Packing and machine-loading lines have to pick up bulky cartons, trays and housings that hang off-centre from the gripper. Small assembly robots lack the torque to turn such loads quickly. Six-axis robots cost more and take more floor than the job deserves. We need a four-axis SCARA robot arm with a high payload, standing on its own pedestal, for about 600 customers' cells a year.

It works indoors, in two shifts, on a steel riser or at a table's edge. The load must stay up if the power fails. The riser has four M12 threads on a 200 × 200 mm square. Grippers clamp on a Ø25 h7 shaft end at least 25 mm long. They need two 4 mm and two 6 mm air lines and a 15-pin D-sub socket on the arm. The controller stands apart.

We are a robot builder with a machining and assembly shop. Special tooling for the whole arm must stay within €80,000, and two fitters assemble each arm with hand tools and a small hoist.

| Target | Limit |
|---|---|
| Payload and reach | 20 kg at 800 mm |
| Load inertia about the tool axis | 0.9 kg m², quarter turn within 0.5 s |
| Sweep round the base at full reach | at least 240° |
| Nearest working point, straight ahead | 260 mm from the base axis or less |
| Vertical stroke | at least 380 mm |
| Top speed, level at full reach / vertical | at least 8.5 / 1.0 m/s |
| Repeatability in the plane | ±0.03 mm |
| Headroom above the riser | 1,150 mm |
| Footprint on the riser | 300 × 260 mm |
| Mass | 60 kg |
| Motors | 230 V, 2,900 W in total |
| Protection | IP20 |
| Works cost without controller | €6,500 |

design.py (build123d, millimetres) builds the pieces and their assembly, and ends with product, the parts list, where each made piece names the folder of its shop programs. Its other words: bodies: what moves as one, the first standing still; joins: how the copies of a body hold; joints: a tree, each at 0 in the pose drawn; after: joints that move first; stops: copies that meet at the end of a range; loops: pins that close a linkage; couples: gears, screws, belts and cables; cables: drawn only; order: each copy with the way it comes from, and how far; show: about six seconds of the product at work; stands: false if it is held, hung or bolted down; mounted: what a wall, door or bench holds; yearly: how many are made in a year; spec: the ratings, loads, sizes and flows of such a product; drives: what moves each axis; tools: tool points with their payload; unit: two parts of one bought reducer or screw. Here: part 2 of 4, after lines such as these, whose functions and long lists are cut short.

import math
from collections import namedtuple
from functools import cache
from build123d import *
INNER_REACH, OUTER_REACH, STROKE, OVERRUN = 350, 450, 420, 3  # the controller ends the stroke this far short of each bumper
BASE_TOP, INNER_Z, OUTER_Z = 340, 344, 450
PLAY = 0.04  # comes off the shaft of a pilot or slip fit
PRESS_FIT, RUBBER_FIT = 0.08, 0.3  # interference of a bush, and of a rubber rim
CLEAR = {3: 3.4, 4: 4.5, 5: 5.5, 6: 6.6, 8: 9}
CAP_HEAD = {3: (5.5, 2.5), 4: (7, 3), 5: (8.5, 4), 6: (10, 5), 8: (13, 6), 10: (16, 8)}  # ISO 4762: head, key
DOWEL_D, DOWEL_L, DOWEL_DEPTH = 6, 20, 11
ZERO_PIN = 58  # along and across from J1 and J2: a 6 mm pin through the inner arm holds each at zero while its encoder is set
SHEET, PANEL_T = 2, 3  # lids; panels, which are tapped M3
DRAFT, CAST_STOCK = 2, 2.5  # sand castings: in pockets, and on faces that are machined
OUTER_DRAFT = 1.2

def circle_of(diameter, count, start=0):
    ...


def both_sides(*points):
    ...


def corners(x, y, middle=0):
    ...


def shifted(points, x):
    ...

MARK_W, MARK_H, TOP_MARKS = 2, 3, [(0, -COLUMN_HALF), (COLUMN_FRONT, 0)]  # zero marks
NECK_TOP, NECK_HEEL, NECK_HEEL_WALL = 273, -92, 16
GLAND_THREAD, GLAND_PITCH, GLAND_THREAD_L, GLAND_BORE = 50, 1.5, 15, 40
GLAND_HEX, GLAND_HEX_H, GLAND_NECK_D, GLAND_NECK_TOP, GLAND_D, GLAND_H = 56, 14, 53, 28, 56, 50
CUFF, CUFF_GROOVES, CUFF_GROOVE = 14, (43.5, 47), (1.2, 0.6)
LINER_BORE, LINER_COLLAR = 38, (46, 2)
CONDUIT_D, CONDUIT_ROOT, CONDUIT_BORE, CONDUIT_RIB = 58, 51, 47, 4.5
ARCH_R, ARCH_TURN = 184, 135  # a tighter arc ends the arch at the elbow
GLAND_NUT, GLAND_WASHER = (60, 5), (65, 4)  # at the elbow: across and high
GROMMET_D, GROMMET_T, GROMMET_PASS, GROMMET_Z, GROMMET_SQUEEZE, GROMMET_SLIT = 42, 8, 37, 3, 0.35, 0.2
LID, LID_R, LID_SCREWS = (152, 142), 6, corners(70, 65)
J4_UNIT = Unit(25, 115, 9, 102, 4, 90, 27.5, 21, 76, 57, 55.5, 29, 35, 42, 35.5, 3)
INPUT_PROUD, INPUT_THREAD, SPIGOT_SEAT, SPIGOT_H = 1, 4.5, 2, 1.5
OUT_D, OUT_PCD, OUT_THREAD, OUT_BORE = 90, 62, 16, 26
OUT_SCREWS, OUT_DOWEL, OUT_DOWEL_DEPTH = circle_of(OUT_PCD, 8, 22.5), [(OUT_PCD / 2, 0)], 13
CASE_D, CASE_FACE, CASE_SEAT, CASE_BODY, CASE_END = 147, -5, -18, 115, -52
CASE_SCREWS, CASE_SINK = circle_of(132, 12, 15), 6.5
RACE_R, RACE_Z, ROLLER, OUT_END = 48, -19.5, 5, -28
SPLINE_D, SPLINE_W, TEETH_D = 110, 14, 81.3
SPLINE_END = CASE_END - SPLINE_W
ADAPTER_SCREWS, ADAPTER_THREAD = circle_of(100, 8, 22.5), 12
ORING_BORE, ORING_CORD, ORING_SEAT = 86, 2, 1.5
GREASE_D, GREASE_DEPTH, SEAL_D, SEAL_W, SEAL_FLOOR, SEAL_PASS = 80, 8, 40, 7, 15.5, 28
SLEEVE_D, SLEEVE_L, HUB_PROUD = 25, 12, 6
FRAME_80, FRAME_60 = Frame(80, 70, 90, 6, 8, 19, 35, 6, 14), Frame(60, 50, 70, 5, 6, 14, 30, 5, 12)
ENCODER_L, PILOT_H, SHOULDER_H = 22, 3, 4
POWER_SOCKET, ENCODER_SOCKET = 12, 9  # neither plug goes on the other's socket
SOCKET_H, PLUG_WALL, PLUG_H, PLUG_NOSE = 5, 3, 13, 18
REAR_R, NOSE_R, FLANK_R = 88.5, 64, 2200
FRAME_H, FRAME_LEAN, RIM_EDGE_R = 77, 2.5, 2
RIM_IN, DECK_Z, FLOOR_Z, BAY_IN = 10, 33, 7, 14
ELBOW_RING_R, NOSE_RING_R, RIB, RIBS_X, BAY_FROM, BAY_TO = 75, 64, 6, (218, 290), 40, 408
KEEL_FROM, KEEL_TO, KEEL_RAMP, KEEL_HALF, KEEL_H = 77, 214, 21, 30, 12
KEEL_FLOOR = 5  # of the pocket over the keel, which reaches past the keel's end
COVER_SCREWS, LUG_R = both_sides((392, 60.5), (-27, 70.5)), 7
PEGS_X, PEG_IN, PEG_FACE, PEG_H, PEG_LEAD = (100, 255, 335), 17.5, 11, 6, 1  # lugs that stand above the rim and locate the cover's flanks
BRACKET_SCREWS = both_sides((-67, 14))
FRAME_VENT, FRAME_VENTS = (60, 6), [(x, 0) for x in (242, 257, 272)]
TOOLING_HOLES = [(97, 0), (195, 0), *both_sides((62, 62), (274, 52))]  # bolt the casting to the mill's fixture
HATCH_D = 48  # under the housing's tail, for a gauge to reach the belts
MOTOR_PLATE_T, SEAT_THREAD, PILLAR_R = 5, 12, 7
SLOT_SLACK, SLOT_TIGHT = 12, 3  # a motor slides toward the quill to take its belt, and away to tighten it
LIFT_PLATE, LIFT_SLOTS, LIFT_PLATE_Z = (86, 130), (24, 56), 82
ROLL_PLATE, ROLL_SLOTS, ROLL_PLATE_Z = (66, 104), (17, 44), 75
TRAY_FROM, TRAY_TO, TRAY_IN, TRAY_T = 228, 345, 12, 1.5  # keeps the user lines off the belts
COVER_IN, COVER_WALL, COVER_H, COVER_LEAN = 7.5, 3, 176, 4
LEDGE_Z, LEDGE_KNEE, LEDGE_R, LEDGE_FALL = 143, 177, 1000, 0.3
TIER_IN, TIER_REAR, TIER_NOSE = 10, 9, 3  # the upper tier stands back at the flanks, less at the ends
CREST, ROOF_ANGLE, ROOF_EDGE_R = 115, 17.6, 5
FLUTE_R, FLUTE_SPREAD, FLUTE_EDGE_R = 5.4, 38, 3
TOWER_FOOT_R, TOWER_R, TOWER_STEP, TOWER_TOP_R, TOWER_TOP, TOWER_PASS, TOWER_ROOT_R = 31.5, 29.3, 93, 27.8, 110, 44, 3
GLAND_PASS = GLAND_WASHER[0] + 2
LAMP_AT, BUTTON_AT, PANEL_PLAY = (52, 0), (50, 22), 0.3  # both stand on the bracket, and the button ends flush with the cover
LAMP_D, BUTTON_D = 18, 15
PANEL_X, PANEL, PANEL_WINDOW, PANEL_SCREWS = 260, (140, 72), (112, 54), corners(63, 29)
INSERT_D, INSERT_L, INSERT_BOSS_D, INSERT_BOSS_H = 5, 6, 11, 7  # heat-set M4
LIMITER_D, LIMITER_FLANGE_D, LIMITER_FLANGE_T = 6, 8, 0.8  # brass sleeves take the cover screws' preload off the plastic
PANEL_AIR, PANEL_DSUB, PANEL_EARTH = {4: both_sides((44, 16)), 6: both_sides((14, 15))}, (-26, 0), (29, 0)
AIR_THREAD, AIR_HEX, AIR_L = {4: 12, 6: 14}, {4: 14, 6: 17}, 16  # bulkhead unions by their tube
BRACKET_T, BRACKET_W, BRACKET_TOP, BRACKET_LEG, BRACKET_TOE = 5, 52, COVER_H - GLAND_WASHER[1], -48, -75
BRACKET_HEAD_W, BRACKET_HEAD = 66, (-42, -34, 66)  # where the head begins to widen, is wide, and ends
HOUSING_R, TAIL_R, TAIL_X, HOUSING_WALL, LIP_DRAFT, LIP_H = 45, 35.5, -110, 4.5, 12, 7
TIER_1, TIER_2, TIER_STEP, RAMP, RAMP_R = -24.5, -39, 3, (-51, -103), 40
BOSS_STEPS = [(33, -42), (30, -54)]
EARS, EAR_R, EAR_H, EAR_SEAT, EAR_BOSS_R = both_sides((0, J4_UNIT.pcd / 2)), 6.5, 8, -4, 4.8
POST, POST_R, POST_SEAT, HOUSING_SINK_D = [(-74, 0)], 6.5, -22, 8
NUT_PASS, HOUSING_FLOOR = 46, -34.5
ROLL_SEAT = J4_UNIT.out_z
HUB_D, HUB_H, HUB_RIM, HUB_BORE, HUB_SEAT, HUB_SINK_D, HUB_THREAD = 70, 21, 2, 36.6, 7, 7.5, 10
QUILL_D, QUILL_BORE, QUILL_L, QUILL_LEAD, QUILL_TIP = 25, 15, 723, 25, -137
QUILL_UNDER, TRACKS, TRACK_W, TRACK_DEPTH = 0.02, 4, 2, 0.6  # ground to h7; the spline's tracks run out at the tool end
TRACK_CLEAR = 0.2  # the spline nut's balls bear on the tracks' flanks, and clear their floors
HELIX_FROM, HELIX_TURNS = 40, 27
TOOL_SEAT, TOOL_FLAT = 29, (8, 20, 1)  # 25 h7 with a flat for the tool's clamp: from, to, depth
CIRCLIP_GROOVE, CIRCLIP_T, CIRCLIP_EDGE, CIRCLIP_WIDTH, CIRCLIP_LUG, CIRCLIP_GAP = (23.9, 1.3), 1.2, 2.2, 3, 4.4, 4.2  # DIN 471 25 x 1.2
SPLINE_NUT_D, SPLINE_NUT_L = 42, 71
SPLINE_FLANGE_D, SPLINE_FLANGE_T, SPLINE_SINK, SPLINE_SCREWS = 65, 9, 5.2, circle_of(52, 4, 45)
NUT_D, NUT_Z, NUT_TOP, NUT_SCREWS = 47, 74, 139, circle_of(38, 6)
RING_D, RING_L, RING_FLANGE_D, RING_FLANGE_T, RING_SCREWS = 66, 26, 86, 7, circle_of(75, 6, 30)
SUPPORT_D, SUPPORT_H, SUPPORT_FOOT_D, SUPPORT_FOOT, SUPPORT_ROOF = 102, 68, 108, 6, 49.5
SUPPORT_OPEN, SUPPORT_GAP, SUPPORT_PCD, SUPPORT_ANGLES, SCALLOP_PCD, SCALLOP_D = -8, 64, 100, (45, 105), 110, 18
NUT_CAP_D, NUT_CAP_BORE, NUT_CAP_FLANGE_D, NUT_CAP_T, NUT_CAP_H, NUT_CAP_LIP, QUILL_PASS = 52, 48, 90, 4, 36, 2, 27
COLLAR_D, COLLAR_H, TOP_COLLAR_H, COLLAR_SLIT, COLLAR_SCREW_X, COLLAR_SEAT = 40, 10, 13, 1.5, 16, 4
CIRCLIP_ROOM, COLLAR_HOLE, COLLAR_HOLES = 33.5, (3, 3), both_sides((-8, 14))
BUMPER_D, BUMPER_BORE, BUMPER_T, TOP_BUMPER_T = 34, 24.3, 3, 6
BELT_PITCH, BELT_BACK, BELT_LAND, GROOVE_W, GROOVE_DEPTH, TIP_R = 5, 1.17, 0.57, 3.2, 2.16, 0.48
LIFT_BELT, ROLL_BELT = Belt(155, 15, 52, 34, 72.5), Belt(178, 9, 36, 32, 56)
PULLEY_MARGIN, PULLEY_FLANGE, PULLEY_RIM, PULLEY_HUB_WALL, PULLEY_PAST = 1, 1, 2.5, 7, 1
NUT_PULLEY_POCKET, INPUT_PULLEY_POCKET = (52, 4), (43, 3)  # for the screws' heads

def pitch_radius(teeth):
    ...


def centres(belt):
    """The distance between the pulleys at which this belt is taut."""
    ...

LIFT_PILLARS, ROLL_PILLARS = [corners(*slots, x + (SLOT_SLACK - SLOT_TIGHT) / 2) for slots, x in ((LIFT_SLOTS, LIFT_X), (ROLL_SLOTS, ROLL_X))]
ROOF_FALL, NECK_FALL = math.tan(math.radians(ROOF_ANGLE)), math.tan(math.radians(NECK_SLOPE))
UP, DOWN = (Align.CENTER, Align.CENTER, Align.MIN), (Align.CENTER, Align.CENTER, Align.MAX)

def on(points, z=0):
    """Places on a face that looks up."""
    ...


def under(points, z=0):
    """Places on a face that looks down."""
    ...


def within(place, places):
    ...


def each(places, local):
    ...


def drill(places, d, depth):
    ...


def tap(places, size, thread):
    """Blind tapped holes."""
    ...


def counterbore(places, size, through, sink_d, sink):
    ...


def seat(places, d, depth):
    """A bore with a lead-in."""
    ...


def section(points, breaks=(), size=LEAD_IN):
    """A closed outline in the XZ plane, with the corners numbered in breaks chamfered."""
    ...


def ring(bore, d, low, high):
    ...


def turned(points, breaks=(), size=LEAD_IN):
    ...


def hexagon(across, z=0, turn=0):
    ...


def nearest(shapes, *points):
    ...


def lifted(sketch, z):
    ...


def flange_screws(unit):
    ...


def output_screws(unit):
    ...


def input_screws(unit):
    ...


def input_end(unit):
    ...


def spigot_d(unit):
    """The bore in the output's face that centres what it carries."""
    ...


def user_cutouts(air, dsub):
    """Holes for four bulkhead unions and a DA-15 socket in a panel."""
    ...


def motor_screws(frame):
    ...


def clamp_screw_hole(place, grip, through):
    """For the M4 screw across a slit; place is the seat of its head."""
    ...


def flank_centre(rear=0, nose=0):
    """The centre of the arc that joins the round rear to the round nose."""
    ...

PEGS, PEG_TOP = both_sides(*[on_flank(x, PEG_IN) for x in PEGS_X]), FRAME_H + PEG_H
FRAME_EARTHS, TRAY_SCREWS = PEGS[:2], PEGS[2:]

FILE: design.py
def plan(inset=0, z=0, rear=0, nose=0):
    """The outer arm's outline: a round rear, a round nose and two flanks of large radius."""
    ends, centre = [(Vector(-rear, 0), REAR_R), (Vector(OUTER_REACH + nose, 0), NOSE_R)], flank_centre(rear, nose)
    tail, tip = [middle + (middle - centre).normalized() * (r - inset) for middle, r in ends]
    with BuildSketch(Plane.XY.offset(z)) as outline:
        with BuildLine():
            for side in (1, -1):
                ThreePointArc((tail.X, side * tail.Y), (centre.X, side * (centre.Y + FLANK_R - inset)), (tip.X, side * tip.Y))
            ThreePointArc((tail.X, tail.Y), (-rear - REAR_R + inset, 0), (tail.X, -tail.Y))
            ThreePointArc((tip.X, tip.Y), (OUTER_REACH + nose + NOSE_R - inset, 0), (tip.X, -tip.Y))
        make_face()
    return outline.sketch


def hull(low, high, floor_r=0):
    """The solid between two outlines, its lower edge rounded."""
    with BuildPart() as body:
        loft([low, high], ruled=True)
        if floor_r:
            fillet(body.faces().sort_by(Axis.Z)[0].edges(), floor_r)
    return body.part


def frame_bays():
    """The pockets between the ribs and the two reducer rings."""
    with BuildSketch() as bays:
        add(plan(BAY_IN))
        with Locations(((BAY_FROM + BAY_TO) / 2, 0)):
            Rectangle(BAY_TO - BAY_FROM, 4 * REAR_R, mode=Mode.INTERSECT)
        Circle(ELBOW_RING_R, mode=Mode.SUBTRACT)
        with Locations((OUTER_REACH, 0)):
            Circle(NOSE_RING_R, mode=Mode.SUBTRACT)
        with Locations(*[(x, 0) for x in RIBS_X]):
            Rectangle(RIB, 4 * REAR_R, mode=Mode.SUBTRACT)
        with Locations(*both_sides((RIBS_X[0] / 2, KEEL_HALF - RIB / 2 - 1))):
            Rectangle(RIBS_X[0], RIB, mode=Mode.SUBTRACT)
        fillet(bays.vertices(), 5)
    pockets = []
    for bay in bays.faces():
        in_keel = abs(bay.center().Y) < 1 and bay.center().X < RIBS_X[0]
        with BuildPart() as pocket:
            extrude(lifted(bay, DECK_Z), DECK_Z - (KEEL_FLOOR if in_keel else FLOOR_Z), dir=(0, 0, -1), taper=DRAFT)
            fillet(pocket.faces().sort_by(Axis.Z)[0].edges(), 3)
        pockets.append(pocket.part)
    return pockets


def boss(r, low, high):
    """A round boss with draft and a rounded root; r is its radius at the top."""
    root = r + (high - low) * math.tan(math.radians(OUTER_DRAFT))
    return turned([(0, low - 1), (root + 2.5, low - 1), (root + 2.5, low), (root + 0.7, low + 0.7), (root, low + 2.5), (r, high), (0, high)])


def outward(point):
    """The direction from a lug to the nearest wall, in degrees."""
    x, y = point
    return math.degrees(math.atan2(y, x)) if x < 0 else math.copysign(83, y)


def frame_casting(stock=0):
    """The frame before it is machined, with this much stock on its rim, keel and bosses."""
    with BuildPart() as lugs:
        for points, top in ((COVER_SCREWS + BRACKET_SCREWS, FRAME_H), (PEGS, PEG_TOP)):
            with BuildSketch(Plane.XY.offset(top + stock)):
                with Locations(*[Location(point, outward(point)) * Pos(LUG_R, 0) for point in points]):
                    SlotOverall(4 * LUG_R, 2 * LUG_R)
            extrude(amount=FLOOR_Z - 1 - top - stock, taper=-OUTER_DRAFT)
        add(hull(plan(FRAME_LEAN + 1), plan(2 * FRAME_LEAN + 1, PEG_TOP + stock + 1)), mode=Mode.INTERSECT)
    keel_end = KEEL_TO - KEEL_RAMP * stock / KEEL_H
    with BuildPart() as frame:
        add(hull(plan(), plan(FRAME_LEAN * (1 + stock / FRAME_H), FRAME_H + stock)))
        if not stock:
            fillet(frame.faces().sort_by(Axis.Z)[-1].edges(), RIM_EDGE_R)
        with BuildSketch():
            with Locations(((KEEL_FROM + KEEL_TO + KEEL_RAMP) / 2, 0)):
                Rectangle(KEEL_TO + KEEL_RAMP - KEEL_FROM, 2 * KEEL_HALF + 1)
        with BuildSketch(Plane.XY.offset(-KEEL_H - stock)):
            with Locations(((KEEL_FROM + 0.5 + keel_end) / 2, 0)):
                Rectangle(keel_end - KEEL_FROM - 0.5, 2 * KEEL_HALF)
        loft(ruled=True)
        add(hull(plan(RIM_IN + 1, DECK_Z), plan(RIM_IN - 0.1, FRAME_H + 4), 2.5), mode=Mode.SUBTRACT)
        add(frame_bays(), mode=Mode.SUBTRACT)
        add(lugs.part)
        for points, top in ((LIFT_PILLARS, LIFT_PLATE_Z), (ROLL_PILLARS, ROLL_PLATE_Z)):
            with Locations(*points):
                add(boss(PILLAR_R, FLOOR_Z, top + stock))
    return frame.part


def polar(diameter, angles):
    return both_sides(*[circle_of(diameter, 1, angle)[0] for angle in angles])


SUPPORT_SCREWS, SCALLOPS, FRAME_PIN = polar(SUPPORT_PCD, SUPPORT_ANGLES), polar(SCALLOP_PCD, SUPPORT_ANGLES), [(-ZERO_PIN, ZERO_PIN)]
NOSE_SCREWS, CASE_THREAD, COVER_THREAD = shifted(flange_screws(J4_UNIT) + SUPPORT_SCREWS, OUTER_REACH), 16, 13
ROLL_ROOM, SUPPORT_ROOM = J4_UNIT.flange_d + 1, SUPPORT_FOOT_D + 1


def make_frame():
    """The seats of both reducers are cut from below in one setting, so that the quill is parallel to J2."""
    with BuildPart() as rebate:
        extrude(plan(PEG_FACE, FRAME_H), PEG_H, dir=(0, 0, 1))
        chamfer(rebate.faces().sort_by(Axis.Z)[-1].edges(), PEG_LEAD)
    with BuildPart() as frame:
        add(frame_casting())
        add(hull(plan(0, FRAME_H), plan(0, PEG_TOP)) - rebate.part, mode=Mode.SUBTRACT)
        seat(under([(0, 0)]), CASE_BODY, DECK_Z + 1)
        tap(under(CASE_SCREWS), 6, CASE_THREAD)
        seat(under(FRAME_PIN), DOWEL_D, DOWEL_DEPTH)
        drill(under([(OUTER_REACH, 0)]), ROLL_ROOM, ROLL_SEAT)
        seat(under([(OUTER_REACH, 0)], ROLL_SEAT), J4_UNIT.body, DECK_Z - ROLL_SEAT)
        drill([Pos(OUTER_REACH, 0, FRAME_H)], SUPPORT_ROOM, FRAME_H - DECK_Z)
        drill(under(NOSE_SCREWS, ROLL_SEAT), J4_UNIT.screw, DECK_Z - ROLL_SEAT)
        drill(under(shifted(POST, OUTER_REACH)), 4, FLOOR_Z + 1)
        drill(under([(OUTER_REACH + TAIL_X, 0)]), HATCH_D, FLOOR_Z + 1)
        with BuildSketch():
            with Locations(*FRAME_VENTS):
                SlotOverall(*FRAME_VENT, rotation=90)
        extrude(amount=FLOOR_Z, mode=Mode.SUBTRACT)
        drill(under(TOOLING_HOLES, -KEEL_H), CLEAR[6], KEEL_H + FLOOR_Z)
        tap(on(LIFT_PILLARS, LIFT_PLATE_Z) + on(ROLL_PILLARS, ROLL_PLATE_Z) + on(BRACKET_SCREWS, FRAME_H), 5, SEAT_THREAD)
        tap(on(COVER_SCREWS, FRAME_H) + on(PEGS, PEG_TOP), 4, COVER_THREAD)
    return frame.part


def make_cable_tray():
    with BuildPart() as tray:
        with BuildSketch() as outline:
            add(plan(TRAY_IN))
            with Locations(((TRAY_FROM + TRAY_TO) / 2, 0)):
                Rectangle(TRAY_TO - TRAY_FROM, 4 * REAR_R, mode=Mode.INTERSECT)
            fillet(outline.vertices(), 4)
        extrude(amount=TRAY_T, dir=(0, 0, 1))
        drill(on(TRAY_SCREWS, TRAY_T), CLEAR[4], TRAY_T)
    return tray.part


# ---------------------------------------------------------------- cover
ROOF = Plane((PANEL_X, 0, COVER_H - (PANEL_X - CREST) * ROOF_FALL), x_dir=(1, 0, -ROOF_FALL), z_dir=(ROOF_FALL, 0, 1))


def skyline(top, knee, fall, radius, wall):
    """All that lies under a line which runs level to the knee and falls from there."""
    near, far, knee = -2 * REAR_R, OUTER_REACH + 1.5 * NOSE_R, knee - wall * math.tan(math.atan(fall) / 2)
    with BuildPart() as below:
        with BuildSketch(Plane.XZ) as side:
            with BuildLine():
                Polyline((near, -10), (near, top - wall), (knee, top - wall), (far, top - wall - (far - knee) * fall), (far, -10), close=True)
            make_face()
            fillet(nearest(side.vertices(), (knee, top - wall)), radius - wall)
        extrude(amount=2 * REAR_R, both=True)
    return below.part


def leaning(inset, low, **shift):
    return hull(plan(inset + COVER_LEAN * low / COVER_H, low, **shift), plan(inset + COVER_LEAN * 1.1, COVER_H * 1.1, **shift))


def tier(inset, line, edge_r, low, **shift):
    with BuildPart() as body:
        add(leaning(inset, low, **shift))
        add(line, mode=Mode.INTERSECT)
        walls = [f for f in body.faces() if abs(f.normal_at().Z) < 0.2]
        roofs = [f for f in body.faces() if f.normal_at().Z > 0.5]
        fillet([e for f in roofs for e in f.edges() if any(e.is_same(w) for g in walls for w in g.edges())], edge_r)
    return body.part


def flute(wall, low):
    """The groove that lets a driver reach a cover screw; it opens toward +x."""
    outlines = []
    for z in (low, COVER_H + 5):
        r, spread = FLUTE_R + wall + z / 60, math.radians(FLUTE_SPREAD)
        side = Vector(-r * math.sin(spread), r * math.cos(spread))
        mouth = side + Vector(math.cos(spread), math.sin(spread)) * 20
        with BuildSketch(Plane.XY.offset(z)) as outline:
            with BuildLine():
                ThreePointArc(side, (-r, 0), (side.X, -side.Y))
                Polyline(side, mouth, (mouth.X, -mouth.Y), (side.X, -side.Y))
            make_face()
        outlines.append(outline.sketch)
    return hull(*outlines)


def fluted(wall, low):
    """All that lies within the cover's flanks and flutes."""
    with BuildPart() as body:
        add(leaning(COVER_IN + wall - 0.05, low))
        with Locations(*[Location(point, outward(point)) for point in COVER_SCREWS]):
            add(flute(wall, -2 if wall else COVER_WALL), mode=Mode.SUBTRACT)
        if not wall:
            fillet(body.edges().filter_by(GeomType.HYPERBOLA), FLUTE_EDGE_R)
    return body.part


def cover_body(wall=0):
    """The cover as a solid; with a wall, the room inside it."""
    low, top = -1 if wall else 0, TOWER_TOP - wall
    tower = [(0, 10), (TOWER_FOOT_R - wall, 10), (TOWER_R - wall, TOWER_STEP - wall), (TOWER_TOP_R - wall, TOWER_STEP + 1 - wall), (TOWER_TOP_R - 0.3 - wall, top), (0, top)]
    with BuildPart() as body:
        add(tier(COVER_IN + wall, skyline(LEDGE_Z, LEDGE_KNEE, LEDGE_FALL, LEDGE_R, wall), 1 if wall else 3, low))
        add(tier(COVER_IN + TIER_IN + wall, skyline(COVER_H, CREST, ROOF_FALL, 30, wall), ROOF_EDGE_R - wall, 5, rear=TIER_REAR, nose=TIER_NOSE))
        with Locations((OUTER_REACH, 0)):
            add(turned(tower))
        fillet([e for e in body.edges().filter_by(GeomType.ELLIPSE) if e.is_closed], TOWER_ROOT_R + wall)
        add(fluted(wall, low), mode=Mode.INTERSECT)
    return body.part


def cover_openings():
    """What the mould's core shuts off: the panel's window and the upright holes."""
    top = [((0, 0), GLAND_PASS), (BUTTON_AT, BUTTON_D + 1)]
    with BuildPart() as openings:
        with BuildSketch(Plane.XY.offset(ROOF.origin.Z - 30)):
            with Locations((PANEL_X, 0)):
                RectangleRounded(PANEL_WINDOW[0] * math.cos(math.radians(ROOF_ANGLE)), PANEL_WINDOW[1], 8)
        extrude(amount=60, taper=1)
        for z, holes in ((COVER_H - COVER_WALL, top), (TOWER_TOP - COVER_WALL, [((OUTER_REACH, 0), TOWER_PASS)]), (0, [(point, LIMITER_D) for point in COVER_SCREWS])):
            for point, d in holes:
                with Locations((*point, z - 1)):
                    Cylinder(d / 2, COVER_WALL + 2, align=UP)
    return openings.part


INSERTS = within(ROOF.location, on(PANEL_SCREWS))
INSERT_BOSSES = [Pos(p.position + Vector(-ROOF_FALL * INSERT_BOSS_H / 2, 0, -INSERT_BOSS_H)) for p in INSERTS]
INSERT_DEPTH, LAMP_HOLE = INSERT_BOSS_H + 2, LAMP_D + 1


def cover_room():
    """The inside, with the bosses of the user panel's inserts."""
    with BuildPart() as room:
        add(cover_body(COVER_WALL))
        with Locations(*INSERT_BOSSES):
            Cone(INSERT_BOSS_D / 2, INSERT_BOSS_D / 2 + 0.2, INSERT_BOSS_H, align=UP, mode=Mode.SUBTRACT)
    return room.part


def make_cover():
    with BuildPart() as cover:
        add(cover_body())
        add(cover_room(), mode=Mode.SUBTRACT)
        add(cover_openings(), mode=Mode.SUBTRACT)
        drill(each(INSERTS, [Pos(0, 0, 1)]), INSERT_D, INSERT_DEPTH + 1)
        drill(on([LAMP_AT], COVER_H), LAMP_HOLE, COVER_WALL + 1)
    return cover.part


def make_user_panel():
    with BuildPart() as panel:
        with BuildSketch():
            RectangleRounded(*PANEL, LID_R)
        extrude(amount=PANEL_T)
        drill(on([*PANEL_SCREWS, PANEL_EARTH], PANEL_T), CLEAR[4], PANEL_T)
        user_cutouts(PANEL_AIR, PANEL_DSUB)
    return panel.part


def make_fitting_washer():
    """Stands between the bracket and the conduit's fitting, and fills the cover's hole."""
    with BuildPart() as washer:
        Cylinder(GLAND_WASHER[0] / 2, GLAND_WASHER[1], align=UP)
        Hole((GLAND_THREAD + PANEL_PLAY) / 2)
    return washer.part


def bracket_outline(toe):
    """The bracket from above, or with a longer toe its flat."""
    half = [(toe, BRACKET_W / 2), (BRACKET_HEAD[0], BRACKET_W / 2), *[(x, BRACKET_HEAD_W / 2) for x in BRACKET_HEAD[1:]]]
    with BuildSketch() as outline:
        with BuildLine():
            Polyline(*[(x, -y) for x, y in half], *half[::-1], close=True)
        make_face()
        fillet([v for v in outline.vertices() if not toe + 1 < v.X < BRACKET_HEAD[2] - 1], 2 * BRACKET_T)
        for at, d in (((0, 0), GLAND_THREAD), (LAMP_AT, AIR_THREAD[6]), (BUTTON_AT, AIR_THREAD[4])):
            with Locations(at):
                Circle((d + PANEL_PLAY) / 2, mode=Mode.SUBTRACT)
    return outline.sketch


def make_gland_bracket():
    """A Z of sheet behind the J2 motor. It carries the conduit's fitting on the J2 axis, the lamp and the button, so that no lead ends on the cover."""
    t, end = BRACKET_T, BRACKET_HEAD[2]
    with BuildPart() as bracket:
        with BuildSketch(Plane.XZ) as side:
            with BuildLine():
                Polyline((BRACKET_TOE, 0), (BRACKET_LEG, 0), (BRACKET_LEG, BRACKET_TOP - t), (end, BRACKET_TOP - t), (end, BRACKET_TOP),
                         (BRACKET_LEG - t, BRACKET_TOP), (BRACKET_LEG - t, t), (BRACKET_TOE, t), close=True)
            make_face()
            fillet(nearest(side.vertices(), (BRACKET_LEG, 0), (BRACKET_LEG - t, BRACKET_TOP)), 2 * t)
            fillet(nearest(side.vertices(), (BRACKET_LEG - t, t), (BRACKET_LEG, BRACKET_TOP - t)), t)
        extrude(amount=BRACKET_HEAD_W / 2, both=True)
        extrude(bracket_outline(BRACKET_TOE), BRACKET_TOP, dir=(0, 0, 1), mode=Mode.INTERSECT)
        drill(on(BRACKET_SCREWS, t), CLEAR[5], t)
    return bracket.part


def motor_plate(size, slots, frame):
    with BuildPart() as plate:
        with BuildSketch():
            RectangleRounded(*size, LID_R)
            Circle(frame.pilot / 2 + 0.15, mode=Mode.SUBTRACT)
            with Locations(*corners(*slots)):
                SlotCenterToCenter(SLOT_SLACK + SLOT_TIGHT, CLEAR[5], mode=Mode.SUBTRACT)
        extrude(amount=MOTOR_PLATE_T)
        drill(on(motor_screws(frame), MOTOR_PLATE_T), frame.screw, MOTOR_PLATE_T)
    return plate.part


def make_lift_motor_plate():
    return motor_plate(LIFT_PLATE, LIFT_SLOTS, FRAME_80)


def make_roll_motor_plate():
    return motor_plate(ROLL_PLATE, ROLL_SLOTS, FRAME_60)


# ---------------------------------------------------------------- belt housing
def keyhole(inset=0):
    """The outline round the quill and the frame's hatch."""
    with BuildSketch() as outline:
        Circle(HOUSING_R - inset)
        with Locations((TAIL_X / 2, 0)):
            SlotCenterToCenter(-TAIL_X, 2 * (TAIL_R - inset))
        fillet([v for v in outline.vertices() if TAIL_X / 2 < v.X < 0 and abs(v.Y) > 1], 12 + inset)
    return outline.sketch


def housing_tier(inset, top, bottom, ramp=None, edge_r=0):
    with BuildPart() as body:
        extrude(lifted(keyhole(inset), top), top - bottom, dir=(0, 0, -1), taper=OUTER_DRAFT)
        if ramp:
            (x0, z0), (x1, z1) = ramp
            with BuildSketch(Plane.XZ) as side:
                with BuildLine():
                    Polyline((2 * HOUSING_R, z0), (x0, z0), (x1, z1), (2 * HOUSING_R, z1), close=True)
                make_face()
                fillet(nearest(side.vertices(), (x0, z0)), RAMP_R)
            extrude(amount=2 * HOUSING_R, both=True, mode=Mode.INTERSECT)
        else:
            fillet(body.faces().sort_by(Axis.Z)[0].edges(), edge_r)
    return body.part


HOUSING_TOP, EAR_TOP = CAST_STOCK, ROLL_SEAT - J4_UNIT.flange_t


def ear_boss(stock=0):
    """Reaches up to the J4 reducer's flange."""
    root = EAR_BOSS_R + (EAR_TOP + stock) * math.tan(math.radians(OUTER_DRAFT))
    return turned([(0, 0), (root, 0), (EAR_BOSS_R, EAR_TOP + stock), (0, EAR_TOP + stock)])


def housing_pattern():
    """The outside of the belt housing as it is moulded."""
    (step_r, step_z), (end_r, end_z) = BOSS_STEPS
    with BuildPart() as housing:
        add(housing_tier(-0.2, 0, TIER_1, edge_r=0.8))
        extrude(lifted(keyhole(-0.2), -LIP_H), HOUSING_TOP + LIP_H, dir=(0, 0, 1), taper=-LIP_DRAFT)
        add(housing_tier(TIER_STEP, TIER_1, TIER_2, ((RAMP[0], TIER_2), (RAMP[1], TIER_1))))
        add(turned([(0, TIER_2), (step_r, TIER_2), (step_r - 0.1, step_z), (end_r, step_z), (end_r - 0.3, end_z), (0, end_z)], (4,), 0.8))
        with Locations((HOUSING_R - TIER_STEP, 0, TIER_1)):
            Cone(MARK_W / 2 + 0.4, MARK_W / 2, TIER_1 - TIER_2, align=DOWN, mode=Mode.SUBTRACT)  # J4's zero mark
        with BuildSketch(Plane.XY.offset(HOUSING_TOP)):
            SlotCenterToCenter(J4_UNIT.pcd, 2 * EAR_R, rotation=90)
        extrude(amount=-EAR_H - HOUSING_TOP, taper=DRAFT)
        with Locations(*EARS):
            add(ear_boss(CAST_STOCK))
    return housing.part


def housing_core():
    floor = TIER_1 + HOUSING_WALL
    with BuildPart() as room:
        add(housing_tier(HOUSING_WALL - 0.3, HOUSING_TOP, floor, edge_r=2))
        add(housing_tier(TIER_STEP + HOUSING_WALL - 0.5, floor, HOUSING_FLOOR, ((RAMP[0], HOUSING_FLOOR), (RAMP[1], floor))))
        with Locations(*POST):
            add(boss(POST_R, HOUSING_FLOOR, HOUSING_TOP), mode=Mode.SUBTRACT)
    return room.part


def make_belt_housing():
    with BuildPart() as housing:
        add(housing_pattern())
        add(housing_core(), mode=Mode.SUBTRACT)
        split(bisect_by=Plane.XY, keep=Keep.BOTTOM)
        with Locations(*EARS):
            Cylinder(EAR_BOSS_R, EAR_TOP, align=UP)
        drill([Pos(0, 0, HOUSING_FLOOR)], NUT_PASS, HOUSING_FLOOR - BOSS_STEPS[1][1])
        counterbore(under(EARS, -EAR_H), 4, EAR_H + EAR_TOP, HOUSING_SINK_D, EAR_H + EAR_SEAT)
        counterbore(under(POST, TIER_2), 4, -TIER_2, HOUSING_SINK_D, POST_SEAT - TIER_2)
    return housing.part


# ---------------------------------------------------------------- the made parts on the quill's axis
HUB_SPIGOT_R = (spigot_d(J4_UNIT) - PLAY) / 2
HUB_SECTION = [(HUB_BORE / 2, SPIGOT_H), (HUB_SPIGOT_R, SPIGOT_H), (HUB_SPIGOT_R, 0), (HUB_D / 2, 0), (HUB_D / 2, -HUB_H - HUB_RIM),
               (SPLINE_FLANGE_D / 2, -HUB_H - HUB_RIM), (SPLINE_FLANGE_D / 2, -HUB_H), (HUB_BORE / 2, -HUB_H)]
HUB_BREAKS = (1, 3, 4, 5)


def make_drive_hub():
    """Piloted and screwed on both faces: it joins the spline nut to the J4 reducer's output without play."""
    with BuildPart() as hub:
        revolve(section(HUB_SECTION, HUB_BREAKS), Axis.Z)
        counterbore(under(output_screws(J4_UNIT), -HUB_H), J4_UNIT.screw, HUB_H, HUB_SINK_D, HUB_H - HUB_SEAT)
        tap(under(SPLINE_SCREWS, -HUB_H), 5, HUB_THREAD)
    return hub.part


SUPPORT_SECTION = [(J4_UNIT.body / 2, 0), (SUPPORT_FOOT_D / 2, 0), (SUPPORT_FOOT_D / 2, SUPPORT_FOOT), (SUPPORT_D / 2, SUPPORT_FOOT), (SUPPORT_D / 2, SUPPORT_H),
                   (RING_D / 2, SUPPORT_H), (RING_D / 2, SUPPORT_ROOF), (J4_UNIT.body / 2, SUPPORT_ROOF)]
SUPPORT_BREAKS = (0, 1, 4, 5)


def make_nut_support():
    """Stands on the frame, centred on the J4 reducer's body, and carries the screw nut; both belts leave it at the rear."""
    with BuildPart() as support:
        revolve(section(SUPPORT_SECTION, SUPPORT_BREAKS), Axis.Z)
        drill(on(SCALLOPS, SUPPORT_H), SCALLOP_D, SUPPORT_H - SUPPORT_FOOT)
        with Locations((SUPPORT_OPEN, 0, SUPPORT_FOOT)):
            Box(SUPPORT_D, 2 * SUPPORT_D, SUPPORT_ROOF - SUPPORT_FOOT, align=(Align.MAX, Align.CENTER, Align.MIN), mode=Mode.SUBTRACT)
        Box(SUPPORT_D, SUPPORT_GAP, SUPPORT_FOOT, align=(Align.MAX, Align.CENTER, Align.MIN), mode=Mode.SUBTRACT)  # passes over the roll belt
        drill(on(SUPPORT_SCREWS, SUPPORT_FOOT), CLEAR[4], SUPPORT_FOOT)
        tap(on(RING_SCREWS, SUPPORT_H), 5, SEAT_THREAD)
    return support.part


NUT_CAP_SECTION = [(RING_FLANGE_D / 2, -NUT_CAP_LIP), (NUT_CAP_FLANGE_D / 2, -NUT_CAP_LIP), (NUT_CAP_FLANGE_D / 2, NUT_CAP_T), (NUT_CAP_D / 2, NUT_CAP_T), (NUT_CAP_D / 2, NUT_CAP_H),
                   (QUILL_PASS / 2, NUT_CAP_H), (QUILL_PASS / 2, NUT_CAP_H - NUT_CAP_T), (NUT_CAP_BORE / 2, NUT_CAP_H - NUT_CAP_T), (NUT_CAP_BORE / 2, 0), (RING_FLANGE_D / 2, 0)]
NUT_CAP_BREAKS = (0, 2, 4)


def make_nut_cap():
    """Stands still over the turning screw nut, and carries the bumper that ends the stroke."""
    with BuildPart() as cap:
        revolve(section(NUT_CAP_SECTION, NUT_CAP_BREAKS), Axis.Z)
        drill(on(RING_SCREWS, NUT_CAP_T), CLEAR[5], NUT_CAP_T)
    return cap.part


def tip_radius(teeth):
    return pitch_radius(teeth) - BELT_LAND


def groove_radius(teeth):
    """Where the centres of the round grooves lie."""
    return tip_radius(teeth) - GROOVE_DEPTH + GROOVE_W / 2


def pulley_face(belt):
    return belt.width + 2 * PULLEY_MARGIN


def toothed(teeth, z=0):
    """The outline of an HTD 5M pulley: round grooves that flare into rounded tips."""
    with BuildSketch(Plane.XY.offset(z)) as outline:
        Circle(tip_radius(teeth))
        with PolarLocations(groove_radius(teeth), teeth):
            Circle(GROOVE_W / 2, mode=Mode.SUBTRACT)
        fillet([v for v in outline.vertices() if math.hypot(v.X, v.Y) > tip_radius(teeth) - 0.01], TIP_R)
    return outline.sketch


def ring_pulley(belt, bore, lower, upper, screws, size):
    """Has a flange below, and is centred on and screwed to the end of a hollow shaft; lower and upper are the recesses in its faces."""
    top = PULLEY_FLANGE + pulley_face(belt)
    with BuildPart() as pulley:
        Cylinder(tip_radius(belt.driven) + PULLEY_RIM, PULLEY_FLANGE, align=UP)
        extrude(toothed(belt.driven, PULLEY_FLANGE), pulley_face(belt))
        drill([Pos(0, 0, top)], bore, top)
        seat(under([(0, 0)]), *lower)
        seat([Pos(0, 0, top)], *upper)
        drill(on(screws, top), CLEAR[size], top)
    return pulley.part


NUT_PULLEY_Z, INPUT_PULLEY_Z = [belt.z - pulley_face(belt) / 2 - PULLEY_FLANGE for belt in (LIFT_BELT, ROLL_BELT)]
NUT_PULLEY_TOP, INPUT_PULLEY_TOP = [belt.z + pulley_face(belt) / 2 for belt in (LIFT_BELT, ROLL_BELT)]

NUT_PULLEY = (LIFT_BELT, QUILL_PASS, NUT_PULLEY_POCKET, (NUT_D, NUT_PULLEY_TOP - NUT_Z), NUT_SCREWS, 6)
INPUT_PULLEY = (ROLL_BELT, J4_UNIT.bore, (J4_UNIT.in_d, ROLL_SEAT - input_end(J4_UNIT) - INPUT_PULLEY_Z), INPUT_PULLEY_POCKET, input_screws(J4_UNIT), J4_UNIT.in_screw)


def make_nut_pulley():
    return ring_pulley(*NUT_PULLEY)


def make_input_pulley():
    return ring_pulley(*INPUT_PULLEY)


COLLAR_SCREW = Plane((COLLAR_SCREW_X, COLLAR_SEAT, COLLAR_H / 2), z_dir=(0, 1, 0)).location
CIRCLIP_Z = TOP_COLLAR_H - CIRCLIP_EDGE - CIRCLIP_T
COLLAR_SECTION = ring(QUILL_D, COLLAR_D, 0, COLLAR_H)
TOP_COLLAR_SECTION = [*ring(QUILL_D, COLLAR_D, 0, TOP_COLLAR_H)[:3], (CIRCLIP_ROOM / 2, TOP_COLLAR_H), (CIRCLIP_ROOM / 2, CIRCLIP_Z), (QUILL_D / 2, CIRCLIP_Z)]


def clamp_collar(outline, holes=()):
    with BuildPart() as collar:
        revolve(section(outline, range(4)), Axis.Z)
        Box(COLLAR_D, COLLAR_SLIT, TOP_COLLAR_H, align=(Align.MIN, Align.CENTER, Align.MIN), mode=Mode.SUBTRACT)
        clamp_screw_hole(COLLAR_SCREW, COLLAR_SEAT, COLLAR_D)
        if holes:
            drill(under(holes), *COLLAR_HOLE)
    return collar.part


def make_stop_collar():
    return clamp_collar(COLLAR_SECTION)


def make_top_collar():
    """Bears up against a circlip in the quill, which its recess keeps from opening."""
    return clamp_collar(TOP_COLLAR_SECTION, COLLAR_HOLES)


def make_bumper():
    with BuildPart() as bumper:
        revolve(section(ring(BUMPER_BORE, BUMPER_D, 0, BUMPER_T)), Axis.Z)
    return bumper.part


def make_top_bumper():
    with BuildPart() as bumper:
        revolve(section(ring(QUILL_PASS, COLLAR_D, 0, TOP_BUMPER_T)), Axis.Z)
    return bumper.part


# ================================================================ bought units
# cup-type strain wave unit 32; its fine teeth and the wave generator's ellipse are drawn smooth
def make_reducer_case():
    race, body = RACE_R + 0.25, (CASE_BODY - PLAY) / 2
    with BuildPart() as case:
        revolve(section([(RACE_R + 3, CASE_FACE), (CASE_D / 2, CASE_FACE), (CASE_D / 2, CASE_SEAT), (body, CASE_SEAT), (body, CASE_END), (TEETH_D / 2 + 1.5, CASE_END),
                         (TEETH_D / 2 + 1.5, OUT_END - 2), (race, OUT_END - 2), (race, RACE_Z - ROLLER), (race + ROLLER, RACE_Z), (race, RACE_Z + ROLLER),
                         (race, CASE_FACE - 5), (RACE_R + 3, CASE_FACE - 5)], (1, 4), 0.8), Axis.Z)
        counterbore(on(CASE_SCREWS, CASE_FACE), 6, CASE_FACE - CASE_SEAT, 11, CASE_SINK)
    return case.part


def make_reducer_output():
    """The output flange is the inner ring of the crossed roller bearing; the ridge is its row of rollers."""
    race, land = RACE_R - 0.25, (OUT_D - PLAY) / 2
    with BuildPart() as flange:
        revolve(section([(OUT_BORE / 2, 0), (land, 0), (land, CASE_FACE - 6), (race, CASE_FACE - 6), (race, RACE_Z + ROLLER), (RACE_R + 0.2, RACE_Z + ROLLER),
                         (RACE_R + 0.2 + ROLLER, RACE_Z), (RACE_R + 0.2, RACE_Z - ROLLER), (race, RACE_Z - ROLLER), (race, OUT_END + 1), (OUT_BORE, OUT_END + 1),
                         (OUT_BORE, OUT_END), (OUT_BORE / 2, OUT_END)], (0, 1)), Axis.Z)
        drill(on(OUT_SCREWS), 8, OUT_THREAD)
        drill(on(OUT_DOWEL), DOWEL_D, OUT_DOWEL_DEPTH)
    return flange.part


def make_output_seal():
    return lip_seal(OUT_D - PLAY, 2 * RACE_R + 6, 5)


def make_circular_spline():
    with BuildPart() as spline:
        revolve(section(ring(TEETH_D + 0.1, SPLINE_D - PLAY, SPLINE_END, CASE_END), (1,)), Axis.Z)
        drill(under(ADAPTER_SCREWS, SPLINE_END), 5, SPLINE_W - 2)
    return spline.part


def make_flexspline():
    r = TEETH_D / 2 - 0.1
    return turned([(OUT_BORE / 2, OUT_END), (OUT_BORE, OUT_END), (OUT_BORE, OUT_END - 0.5), (r - 4, OUT_END - 0.5), (r - 0.5, OUT_END - 4), (r - 0.5, CASE_END + 1), (r, CASE_END),
                   (r, SPLINE_END + 0.5), (r - 1.5, SPLINE_END + 0.5), (r - 1.5, OUT_END - 4.5), (r - 4.5, OUT_END - 1.5), (OUT_BORE, OUT_END - 1.5), (OUT_BORE, OUT_END - 7), (OUT_BORE / 2, OUT_END - 7)])


def make_wave_generator():
    r, balls, f = TEETH_D / 2 - 1.65, TEETH_D * 0.41, FRAME_80
    with BuildPart() as plug:
        revolve(section([(f.shaft / 2, CASE_END), (r, CASE_END), (r, SPLINE_END + 0.5), (balls + 2.3, SPLINE_END + 0.5), (balls + 2.3, SPLINE_END + 7), (balls - 2.3, SPLINE_END + 7),
                         (balls - 2.3, SPLINE_END + 0.5), (16, SPLINE_END + 0.5), (16, SPLINE_END - HUB_PROUD), (f.shaft / 2, SPLINE_END - HUB_PROUD)], (9,)), Axis.Z)
        with Locations(*on(circle_of(2 * balls, 23), SPLINE_END + 7)):
            Cylinder(2.8, 5, align=DOWN)  # the balls of the thin bearing
        keyway(f)
    return plug.part


def keyway_top(frame):
    return frame.shaft / 2 + frame.key * 0.47


def keyway(frame):
    """DIN 6885, through a hub, toward +x."""
    Box(keyway_top(frame), frame.key, 200, align=(Align.MIN, Align.CENTER, Align.CENTER), mode=Mode.SUBTRACT)


def lip_seal(shaft, d, width):
    r, h = shaft / 2, (d - shaft) / 2
    outline = [(0.25, 0), (1, 0), (1, 1), (0.75, 1), (0.75, 0.3), (0.35, 0.3), (0.35, 0.9), (0.2, 0.9), (-0.11, 0.7), (0.2, 0.3)]  # the lip is drawn free
    return turned([(r + a * h, b * width) for a, b in outline])


def make_shaft_seal():
    return lip_seal(SLEEVE_D, SEAL_D + RUBBER_FIT, SEAL_W)


def make_end_cap():
    r = (OUT_BORE + RUBBER_FIT) / 2
    return turned([(0, 0), (r, 0), (r, -6.5), (r - 2, -6.5), (r - 2, -2), (0, -2)], (2,))


def make_o_ring():
    with BuildPart() as cord:
        Torus((ORING_BORE + ORING_CORD) / 2, ORING_CORD / 2)
    return cord.part


# hollow strain wave units; teeth and ellipse are drawn smooth, and the crossed rollers as a ridge
UNIT_COVER, UNIT_RIDGE, UNIT_GAP = 8, 3.5, 0.45


def teeth_radius(unit):
    """A unit's size is its pitch diameter in tenths of an inch."""
    return unit.size * 2.54 / 2


def roller_ridge(unit, r, play):
    z, height = unit.out_z / 2 + 1, unit.out_d / 2 + UNIT_RIDGE - play - r
    return [(r, z + height), (r + height, z), (r, z - height)]


def unit_case(unit):
    body, room, shaft, teeth, low = (unit.body - PLAY) / 2, unit.out_d / 2 + UNIT_GAP, unit.shaft / 2 + 0.05, teeth_radius(unit) + 0.1, -unit.depth
    with BuildPart() as case:
        revolve(section([(shaft, low), (body, low), (body, 0), (unit.flange_d / 2, 0), (unit.flange_d / 2, unit.flange_t), (body, unit.flange_t), (body, unit.out_z - 1), (room, unit.out_z - 1),
                         *roller_ridge(unit, room, 0), (room, 2), (teeth, 2), (teeth, low + UNIT_COVER), (shaft, low + UNIT_COVER)], (1, 6), 0.8), Axis.Z)
        drill(on(flange_screws(unit), unit.flange_t), CLEAR[unit.screw], unit.flange_t)
    return case.part


def unit_output(unit):
    """The output flange with the flexspline."""
    r, shaft, teeth, low, top = unit.out_d / 2, unit.shaft / 2 + 0.05, teeth_radius(unit), UNIT_COVER + 1 - unit.depth, unit.out_z
    with BuildPart() as flange:
        revolve(section([(shaft, top - SPIGOT_SEAT), (spigot_d(unit) / 2, top - SPIGOT_SEAT), (spigot_d(unit) / 2, top), (r, top), *roller_ridge(unit, r, 0.05), (r, 2.3),
                         (teeth, 2.3), (teeth, low), (teeth - 1, low), (teeth - 1, 2.3), (shaft, 2.3)], (3,)), Axis.Z)
        drill(on(output_screws(unit), top), unit.screw, 1.5 * unit.screw)
    return flange.part


def unit_input(unit):
    """The hollow shaft with the wave generator; it runs in two bearings of the unit."""
    end, shaft, cam, low, top = (unit.in_d - PLAY) / 2, unit.shaft / 2, teeth_radius(unit) - 1.1, UNIT_COVER + 1 - unit.depth, unit.out_z + INPUT_PROUD
    with BuildPart() as hollow:
        revolve(section([(unit.bore / 2, input_end(unit)), (end, input_end(unit)), (end, -unit.depth - 0.4), (shaft, -unit.depth - 0.4), (shaft, low), (cam, low), (cam, low + 10),
                         (shaft, low + 10), (shaft, top), (unit.bore / 2, top)], (8,)), Axis.Z)
        drill(under(input_screws(unit), input_end(unit)), unit.in_screw, INPUT_THREAD)
    return hollow.part


# ball screw spline
QUILL_R = (QUILL_D - QUILL_UNDER) / 2
NUT_BORE_R = QUILL_R + PLAY / 2


def make_quill():
    r, groove = QUILL_R, QUILL_L - CIRCLIP_EDGE
    with BuildPart() as track:
        with BuildLine():
            Helix(QUILL_LEAD, QUILL_LEAD, r)
        with BuildSketch(Plane.XZ):
            Polygon((r + 0.5, -2), (r + 0.5, 2), (r - 1.2, 0.5), (r - 1.2, -0.5), align=None)
        sweep(is_frenet=True)
    with BuildPart() as quill:
        revolve(section(ring(QUILL_BORE, 2 * r, 0, QUILL_L), range(4)), Axis.Z)
        with Locations(*[Location((0, 0, HELIX_FROM + k * QUILL_LEAD), start) for k in range(HELIX_TURNS) for start in (90, 270)]):
            add(track.part, mode=Mode.SUBTRACT)  # two starts, right-handed
        with BuildSketch():
            with PolarLocations(r, TRACKS, 45):
                Rectangle(2 * TRACK_DEPTH, TRACK_W)
        extrude(amount=QUILL_L - TOP_COLLAR_H, mode=Mode.SUBTRACT)
        revolve(section(ring(CIRCLIP_GROOVE[0], 2 * QUILL_D, groove - CIRCLIP_GROOVE[1], groove)), Axis.Z, mode=Mode.SUBTRACT)
        with Locations((r - TOOL_FLAT[2], 0, TOOL_FLAT[0])):
            Box(r, 2 * r, TOOL_FLAT[1] - TOOL_FLAT[0], align=(Align.MIN, Align.CENTER, Align.MIN), mode=Mode.SUBTRACT)
    return quill.part


def make_circlip():
    inner, across = CIRCLIP_GROOVE[0] / 2, CIRCLIP_GAP / 2 + 2
    with BuildPart() as clip:
        with BuildSketch():
            with Locations((0, 0.2 * CIRCLIP_WIDTH)):
                Circle(inner + 0.8 * CIRCLIP_WIDTH)
            Rectangle(CIRCLIP_GAP + 8, inner + CIRCLIP_LUG, align=(Align.CENTER, Align.MAX))
            Circle(inner + CIRCLIP_LUG, mode=Mode.INTERSECT)
            Circle(inner, mode=Mode.SUBTRACT)
            Rectangle(CIRCLIP_GAP, QUILL_D, align=(Align.CENTER, Align.MAX), mode=Mode.SUBTRACT)
            with Locations(*[(side * across, -inner - 1.8) for side in (1, -1)]):
                Circle(1, mode=Mode.SUBTRACT)
        extrude(amount=CIRCLIP_T)
    return clip.part


def make_spline_nut():
    r, flange = (SPLINE_NUT_D - PLAY) / 2, (SPLINE_FLANGE_D - PLAY) / 2
    with BuildPart() as nut:
        revolve(section([(NUT_BORE_R, 0), (flange, 0), (flange, -SPLINE_FLANGE_T), (r, -SPLINE_FLANGE_T), (r, -SPLINE_NUT_L), (NUT_BORE_R, -SPLINE_NUT_L)], (1, 4)), Axis.Z)
        with BuildSketch(Plane.XY.offset(-SPLINE_NUT_L / 2)):
            with PolarLocations(QUILL_R, TRACKS, 45):
                Rectangle(2 * (TRACK_DEPTH - TRACK_CLEAR), TRACK_W - PLAY)  # the rows of balls that carry the torque are drawn as ribs
        extrude(amount=SPLINE_NUT_L / 2 - SPLINE_FLANGE_T, both=True)
        counterbore(under(SPLINE_SCREWS, -SPLINE_FLANGE_T), 5, SPLINE_FLANGE_T, 9.5, SPLINE_SINK)
    return nut.part


RING_Z = DECK_Z + SUPPORT_H
RING_ROWS = [RING_Z + RING_FLANGE_T - RING_L * share for share in (0.75, 0.25)]


def ball_rows(r):
    return [(r + out, z + up) for z in RING_ROWS for out, up in ((0, -3), (3, 0), (0, 3))]


def make_screw_nut():
    """The turning nut, with the two rows of balls of its own angular-contact bearing."""
    r = (NUT_D - PLAY) / 2
    with BuildPart() as nut:
        revolve(section([(NUT_BORE_R, NUT_Z), (r, NUT_Z), *ball_rows(r), (r, NUT_TOP - 8), (r - 4, NUT_TOP - 8), (r - 4, NUT_TOP), (NUT_BORE_R, NUT_TOP)], (1,)), Axis.Z)
        drill(under(NUT_SCREWS, NUT_Z), 6, 10)
    return nut.part


def make_screw_nut_ring():
    top, r, rim, bore = RING_Z + RING_FLANGE_T, (RING_D - PLAY) / 2, (RING_FLANGE_D - PLAY) / 2, NUT_D / 2 + 0.02
    with BuildPart() as outer:
        revolve(section([(bore, top), (rim, top), (rim, RING_Z), (r, RING_Z), (r, top - RING_L), (bore, top - RING_L), *ball_rows(bore)], (1, 4)), Axis.Z)
        drill(on(RING_SCREWS, top), CLEAR[5], RING_FLANGE_T)
    return outer.part


# servo motors: the shaft points to +z, the sockets to +x
def motor_outline(frame, z):
    """Square, with the corners cleared for the flange's screws."""
    with BuildSketch(Plane.XY.offset(z)) as outline:
        Rectangle(frame.size, frame.size)
        with PolarLocations(frame.pcd / 2 + frame.size / 4, 4, 45):
            SlotCenterToCenter(frame.size / 2, CAP_HEAD[frame.screw][0] + 2, mode=Mode.SUBTRACT)
    return outline.sketch


def sockets(motor):
    """Where the power and the encoder plug sit."""
    rear = -motor.stator - motor.brake
    return [Plane((motor.frame.size / 2, 0, z), x_dir=(0, 1, 0), z_dir=(1, 0, 0)).location for z in (rear + 13, rear - ENCODER_L / 2)]


def socket(place, size):
    with Locations(place):
        Box(size, size, SOCKET_H, align=UP)
    with Locations(place * Pos(0, 0, SOCKET_H - 2)):
        Box(size + 0.8, 4, 1.5, align=UP)  # the latch's barbs


def motor_housing(motor):
    f = motor.frame
    with BuildPart() as housing:
        with BuildSketch():
            RectangleRounded(f.size, f.size, f.size / 10)
        extrude(amount=-f.flange)
        extrude(motor_outline(f, -f.flange), f.flange - motor.stator)
        Cylinder((f.pilot - PLAY) / 2, PILOT_H, align=UP)
        drill(on(motor_screws(f)), CLEAR[f.screw], f.flange)
        drill([Pos(0, 0, -14)], f.size - 8, motor.stator - 24)
        drill([Pos(0, 0, PILOT_H)], f.shaft + 3, motor.stator + PILOT_H)
        if not motor.brake:
            socket(sockets(motor)[0], POWER_SOCKET)
    return housing.part


def motor_stator(motor):
    f = motor.frame
    with BuildPart() as stator:
        revolve(section(ring(f.size / 2 + 1, f.size - 8, 18 - motor.stator, -22)), Axis.Z)
        revolve(section(ring(f.size / 2 + 4, f.size - 14, 12 - motor.stator, -16), range(4), 2), Axis.Z)  # the windings' heads
    return stator.part


def key_place(frame):
    return Plane((frame.shaft / 2 - 0.6 * frame.key, 0, frame.shaft_l - 2 - frame.key_l / 2), x_dir=(0, 0, 1), z_dir=(1, 0, 0))


def motor_rotor(motor):
    f, rear = motor.frame, -motor.stator - motor.brake
    with BuildPart() as rotor:
        revolve(section([(0, f.shaft_l), ((f.shaft - PLAY) / 2, f.shaft_l), ((f.shaft - PLAY) / 2, SHOULDER_H), ((f.shaft + 3 - PLAY) / 2, SHOULDER_H), ((f.shaft + 3 - PLAY) / 2, -14.1), (f.size / 4, -14.1),
                         (f.size / 4, 10.1 - motor.stator), ((f.shaft + 3 - PLAY) / 2, 10.1 - motor.stator), ((f.shaft + 3 - PLAY) / 2, rear - 6), (f.size / 4, rear - 6), (f.size / 4, rear - 7), (0, rear - 7)], (1,)), Axis.Z)
        if motor.brake:
            with Locations((0, 0, -motor.stator - 2)):
                Cylinder(f.size / 2 - 8, 3, align=DOWN)  # the brake's disc
        with BuildSketch(key_place(f)):
            SlotOverall(f.key_l, f.key)
        extrude(amount=f.key, mode=Mode.SUBTRACT)
        drill([Pos(0, 0, f.shaft_l)], f.screw, 14)
    return rotor.part


def motor_brake(motor):
    f = motor.frame
    with BuildPart() as brake:
        extrude(motor_outline(f, -motor.stator), -motor.brake)
        drill([Pos(0, 0, -motor.stator)], f.size - 14, 5.2)
        drill([Pos(0, 0, -motor.stator)], f.shaft + 4, motor.brake)
        socket(sockets(motor)[0], POWER_SOCKET)
    return brake.part


def motor_encoder(motor):
    f, rear = motor.frame, -motor.stator - motor.brake
    with BuildPart() as encoder:
        extrude(motor_outline(f, rear), -ENCODER_L)
        with Locations((0, 0, rear - ENCODER_L)):
            Cone(f.size / 2 + 2, f.size / 2 + 2 + ENCODER_L, ENCODER_L, align=UP, mode=Mode.INTERSECT)
        drill([Pos(0, 0, rear)], f.size / 2 + 8, ENCODER_L - 6)
        socket(sockets(motor)[1], ENCODER_SOCKET)
    return encoder.part


def latching_plug(size, angled=True):
    """The cable leaves an angled plug toward +x."""
    with BuildPart() as plug:
        with BuildSketch():
            RectangleRounded(size + 2 * PLUG_WALL, size + 2 * PLUG_WALL, 2)
        extrude(amount=PLUG_H)
        if angled:
            with BuildSketch(Plane.YZ):
                with Locations((0, PLUG_H / 2 + 1)):
                    Circle(5)
            extrude(amount=PLUG_NOSE)
        Box(size + 0.1, size + 0.1, SOCKET_H + 0.1, align=UP, mode=Mode.SUBTRACT)
        with Locations((0, 0, SOCKET_H - 2)):
            Box(size + 1, 4.2, 1.7, align=UP, mode=Mode.SUBTRACT)
    return plug.part


def key(width, height, length):
    with BuildPart() as piece:
        with BuildSketch():
            SlotOverall(length, width)
        extrude(amount=height)
    return piece.part


def motor_pulley(belt, frame, plate_z):
    """Flanged and keyed; its hub runs from the shaft's shoulder to just past its end. z = 0 is the motor's flange."""
    half, middle = pulley_face(belt) / 2, plate_z + MOTOR_PLATE_T - belt.z
    with BuildPart() as pulley:
        revolve(section(ring(0, frame.shaft + 2 * PULLEY_HUB_WALL, SHOULDER_H, frame.shaft_l + PULLEY_PAST)), Axis.Z)
        extrude(toothed(belt.driver, middle - half), 2 * half)
        with Locations((0, 0, middle + half), (0, 0, middle - half - PULLEY_FLANGE)):
            Cylinder(tip_radius(belt.driver) + PULLEY_RIM, PULLEY_FLANGE, align=UP)
        Hole(frame.shaft / 2)
        keyway(frame)
    return pulley.part


def timing_belt(belt):
    """Round the driven pulley at the origin and the motor's pulley on +x."""
    r1, r2, span = pitch_radius(belt.driven), pitch_radius(belt.driver), centres(belt)
    lean = math.asin((r1 - r2) / span)

    def loop(grow):
        a, b = [Vector(x + (r + grow) * math.sin(lean), (r + grow) * math.cos(lean)) for x, r in ((0, r1), (span, r2))]
        with BuildSketch() as outline:
            with BuildLine():
                Line(a, b)
                ThreePointArc(b, (span + r2 + grow, 0), (b.X, -b.Y))
                Line((b.X, -b.Y), (a.X, -a.Y))
                ThreePointArc((a.X, -a.Y), (-r1 - grow, 0), a)
            make_face()
        return outline.sketch, a, b

    inside, a, b = loop(-BELT_LAND)
    along, count = (b - a).normalized(), int((b - a).length / BELT_PITCH) - 3
    with BuildPart() as band:
        with BuildSketch():
            add(loop(BELT_BACK)[0])
            add(inside, mode=Mode.SUBTRACT)
            teeth = [a + along * (k + 2) * BELT_PITCH for k in range(count)]
            with Locations(*both_sides(*[(p.X, p.Y - 0.5) for p in teeth])):  # the teeth that lie in the pulleys are left off
                Circle(GROOVE_W / 2 - 0.2)
        extrude(amount=belt.width / 2, both=True)
    return band.part


# conduit
FITTING_Z = (BASE_TOP + NECK_TOP, OUTER_Z + FRAME_H + COVER_H)
ARCH_ANGLE = math.radians(ARCH_TURN)
ARCH_END_R = (INNER_REACH - ARCH_R * (1 - math.cos(ARCH_ANGLE))) / (1 + math.cos(ARCH_ANGLE))
ARCH_RISE = FITTING_Z[1] - FITTING_Z[0] - (ARCH_R - ARCH_END_R) * math.sin(ARCH_ANGLE)
CONDUIT_L = ARCH_RISE + ARCH_R * ARCH_ANGLE + ARCH_END_R * (math.pi - ARCH_ANGLE)


def conduit_at(run):
    """Point and heading of the conduit's centre line in the inner arm's plane, this far from the shoulder fitting's mouth."""
    point, angle, run = Vector(0, 0, FITTING_Z[0] + GLAND_H + min(run, ARCH_RISE)), 0, max(run - ARCH_RISE, 0)
    for radius, until in ((ARCH_R, ARCH_ANGLE), (ARCH_END_R, math.pi)):
        step = min(run / radius, until - angle)
        point += Vector(math.cos(angle) - math.cos(angle + step), 0, math.sin(angle + step) - math.sin(angle)) * radius
        angle, run = angle + step, run - step * radius
    heading = Vector(math.sin(angle), 0, math.cos(angle))
    return point + heading * run, heading


def make_conduit():
    def hoop(run, d):
        point, heading = conduit_at(run)
        return Face(Wire.make_circle(d / 2, Plane(point, x_dir=(0, 1, 0), z_dir=heading)))

    ribs = round(CONDUIT_L / CONDUIT_RIB)
    pitch = CONDUIT_L / ribs
    crests = [(pitch * (k + share), d) for k in range(ribs) for share, d in ((0.3, CONDUIT_D), (0.7, CONDUIT_D), (1, CONDUIT_ROOT))]
    with BuildPart() as conduit:
        loft([hoop(*h) for h in [(-CUFF, CONDUIT_ROOT), (0, CONDUIT_ROOT), *crests, (CONDUIT_L + CUFF, CONDUIT_ROOT)]], ruled=True)
        loft([hoop(run, CONDUIT_BORE) for run in [-CUFF - 1, *[CONDUIT_L * k / 36 for k in range(37)], CONDUIT_L + CUFF + 1]], ruled=True, mode=Mode.SUBTRACT)
    return conduit.part


SWIVEL_LAND, SWIVEL_BEAD = 24, 25


def make_fitting_body():
    r, top = GLAND_NECK_D / 2, GLAND_NECK_TOP
    with BuildPart() as body:
        extrude(hexagon(GLAND_HEX, turn=15), GLAND_HEX_H)
        revolve(section([(0, -GLAND_THREAD_L), (GLAND_THREAD / 2, -GLAND_THREAD_L), (GLAND_THREAD / 2, 1), (r, 1), (r, top - 1), (SWIVEL_LAND, top - 1),
                         (SWIVEL_LAND, top + 2), (SWIVEL_BEAD, top + 2), (SWIVEL_BEAD, top + 5), (0, top + 5)], (1, 4)), Axis.Z)
        Hole(GLAND_BORE / 2)
        seat([Pos(0, 0, top + 5)], GROMMET_D, top + 5 - GROMMET_Z)
    return body.part


def make_fitting_swivel():
    land, bead, top = SWIVEL_LAND + 0.05, SWIVEL_BEAD + 0.05, GLAND_NECK_TOP
    with BuildPart() as swivel:
        revolve(section([(land, top - 0.95), (GLAND_D / 2, top - 0.95), (GLAND_D / 2, GLAND_H), (CONDUIT_ROOT / 2, GLAND_H), (CONDUIT_ROOT / 2, GLAND_H - CUFF), (CONDUIT_BORE / 2, GLAND_H - CUFF),
                         (CONDUIT_BORE / 2, top + 5.05), (bead, top + 5.05), (bead, top + 1.95), (land, top + 1.95)], (1, 2), 1), Axis.Z)
        for z in CUFF_GROOVES:
            revolve(section(ring(GLAND_D - 2 * CUFF_GROOVE[1], GLAND_D + 1, z - CUFF_GROOVE[0], z)), Axis.Z, mode=Mode.SUBTRACT)
    return swivel.part


def make_fitting_liner():
    """The cables turn in the shoulder's fitting; they bear on its rounded mouth."""
    (d, t), low = LINER_COLLAR, -GLAND_THREAD_L
    with BuildPart() as liner:
        revolve(section([(LINER_BORE / 2, low - t), (d / 2, low - t), (d / 2, low), ((GLAND_BORE + PRESS_FIT) / 2, low), ((GLAND_BORE + PRESS_FIT) / 2, GROMMET_Z), (LINER_BORE / 2, GROMMET_Z)]), Axis.Z)
        fillet(liner.faces().sort_by(Axis.Z)[0].inner_wires()[0].edges(), t)
    return liner.part


# panel parts: z = 0 is the panel's outer face
def nut(thread, across, height):
    with BuildPart() as piece:
        extrude(hexagon(across), height)
        Hole(thread / 2)
    return piece.part
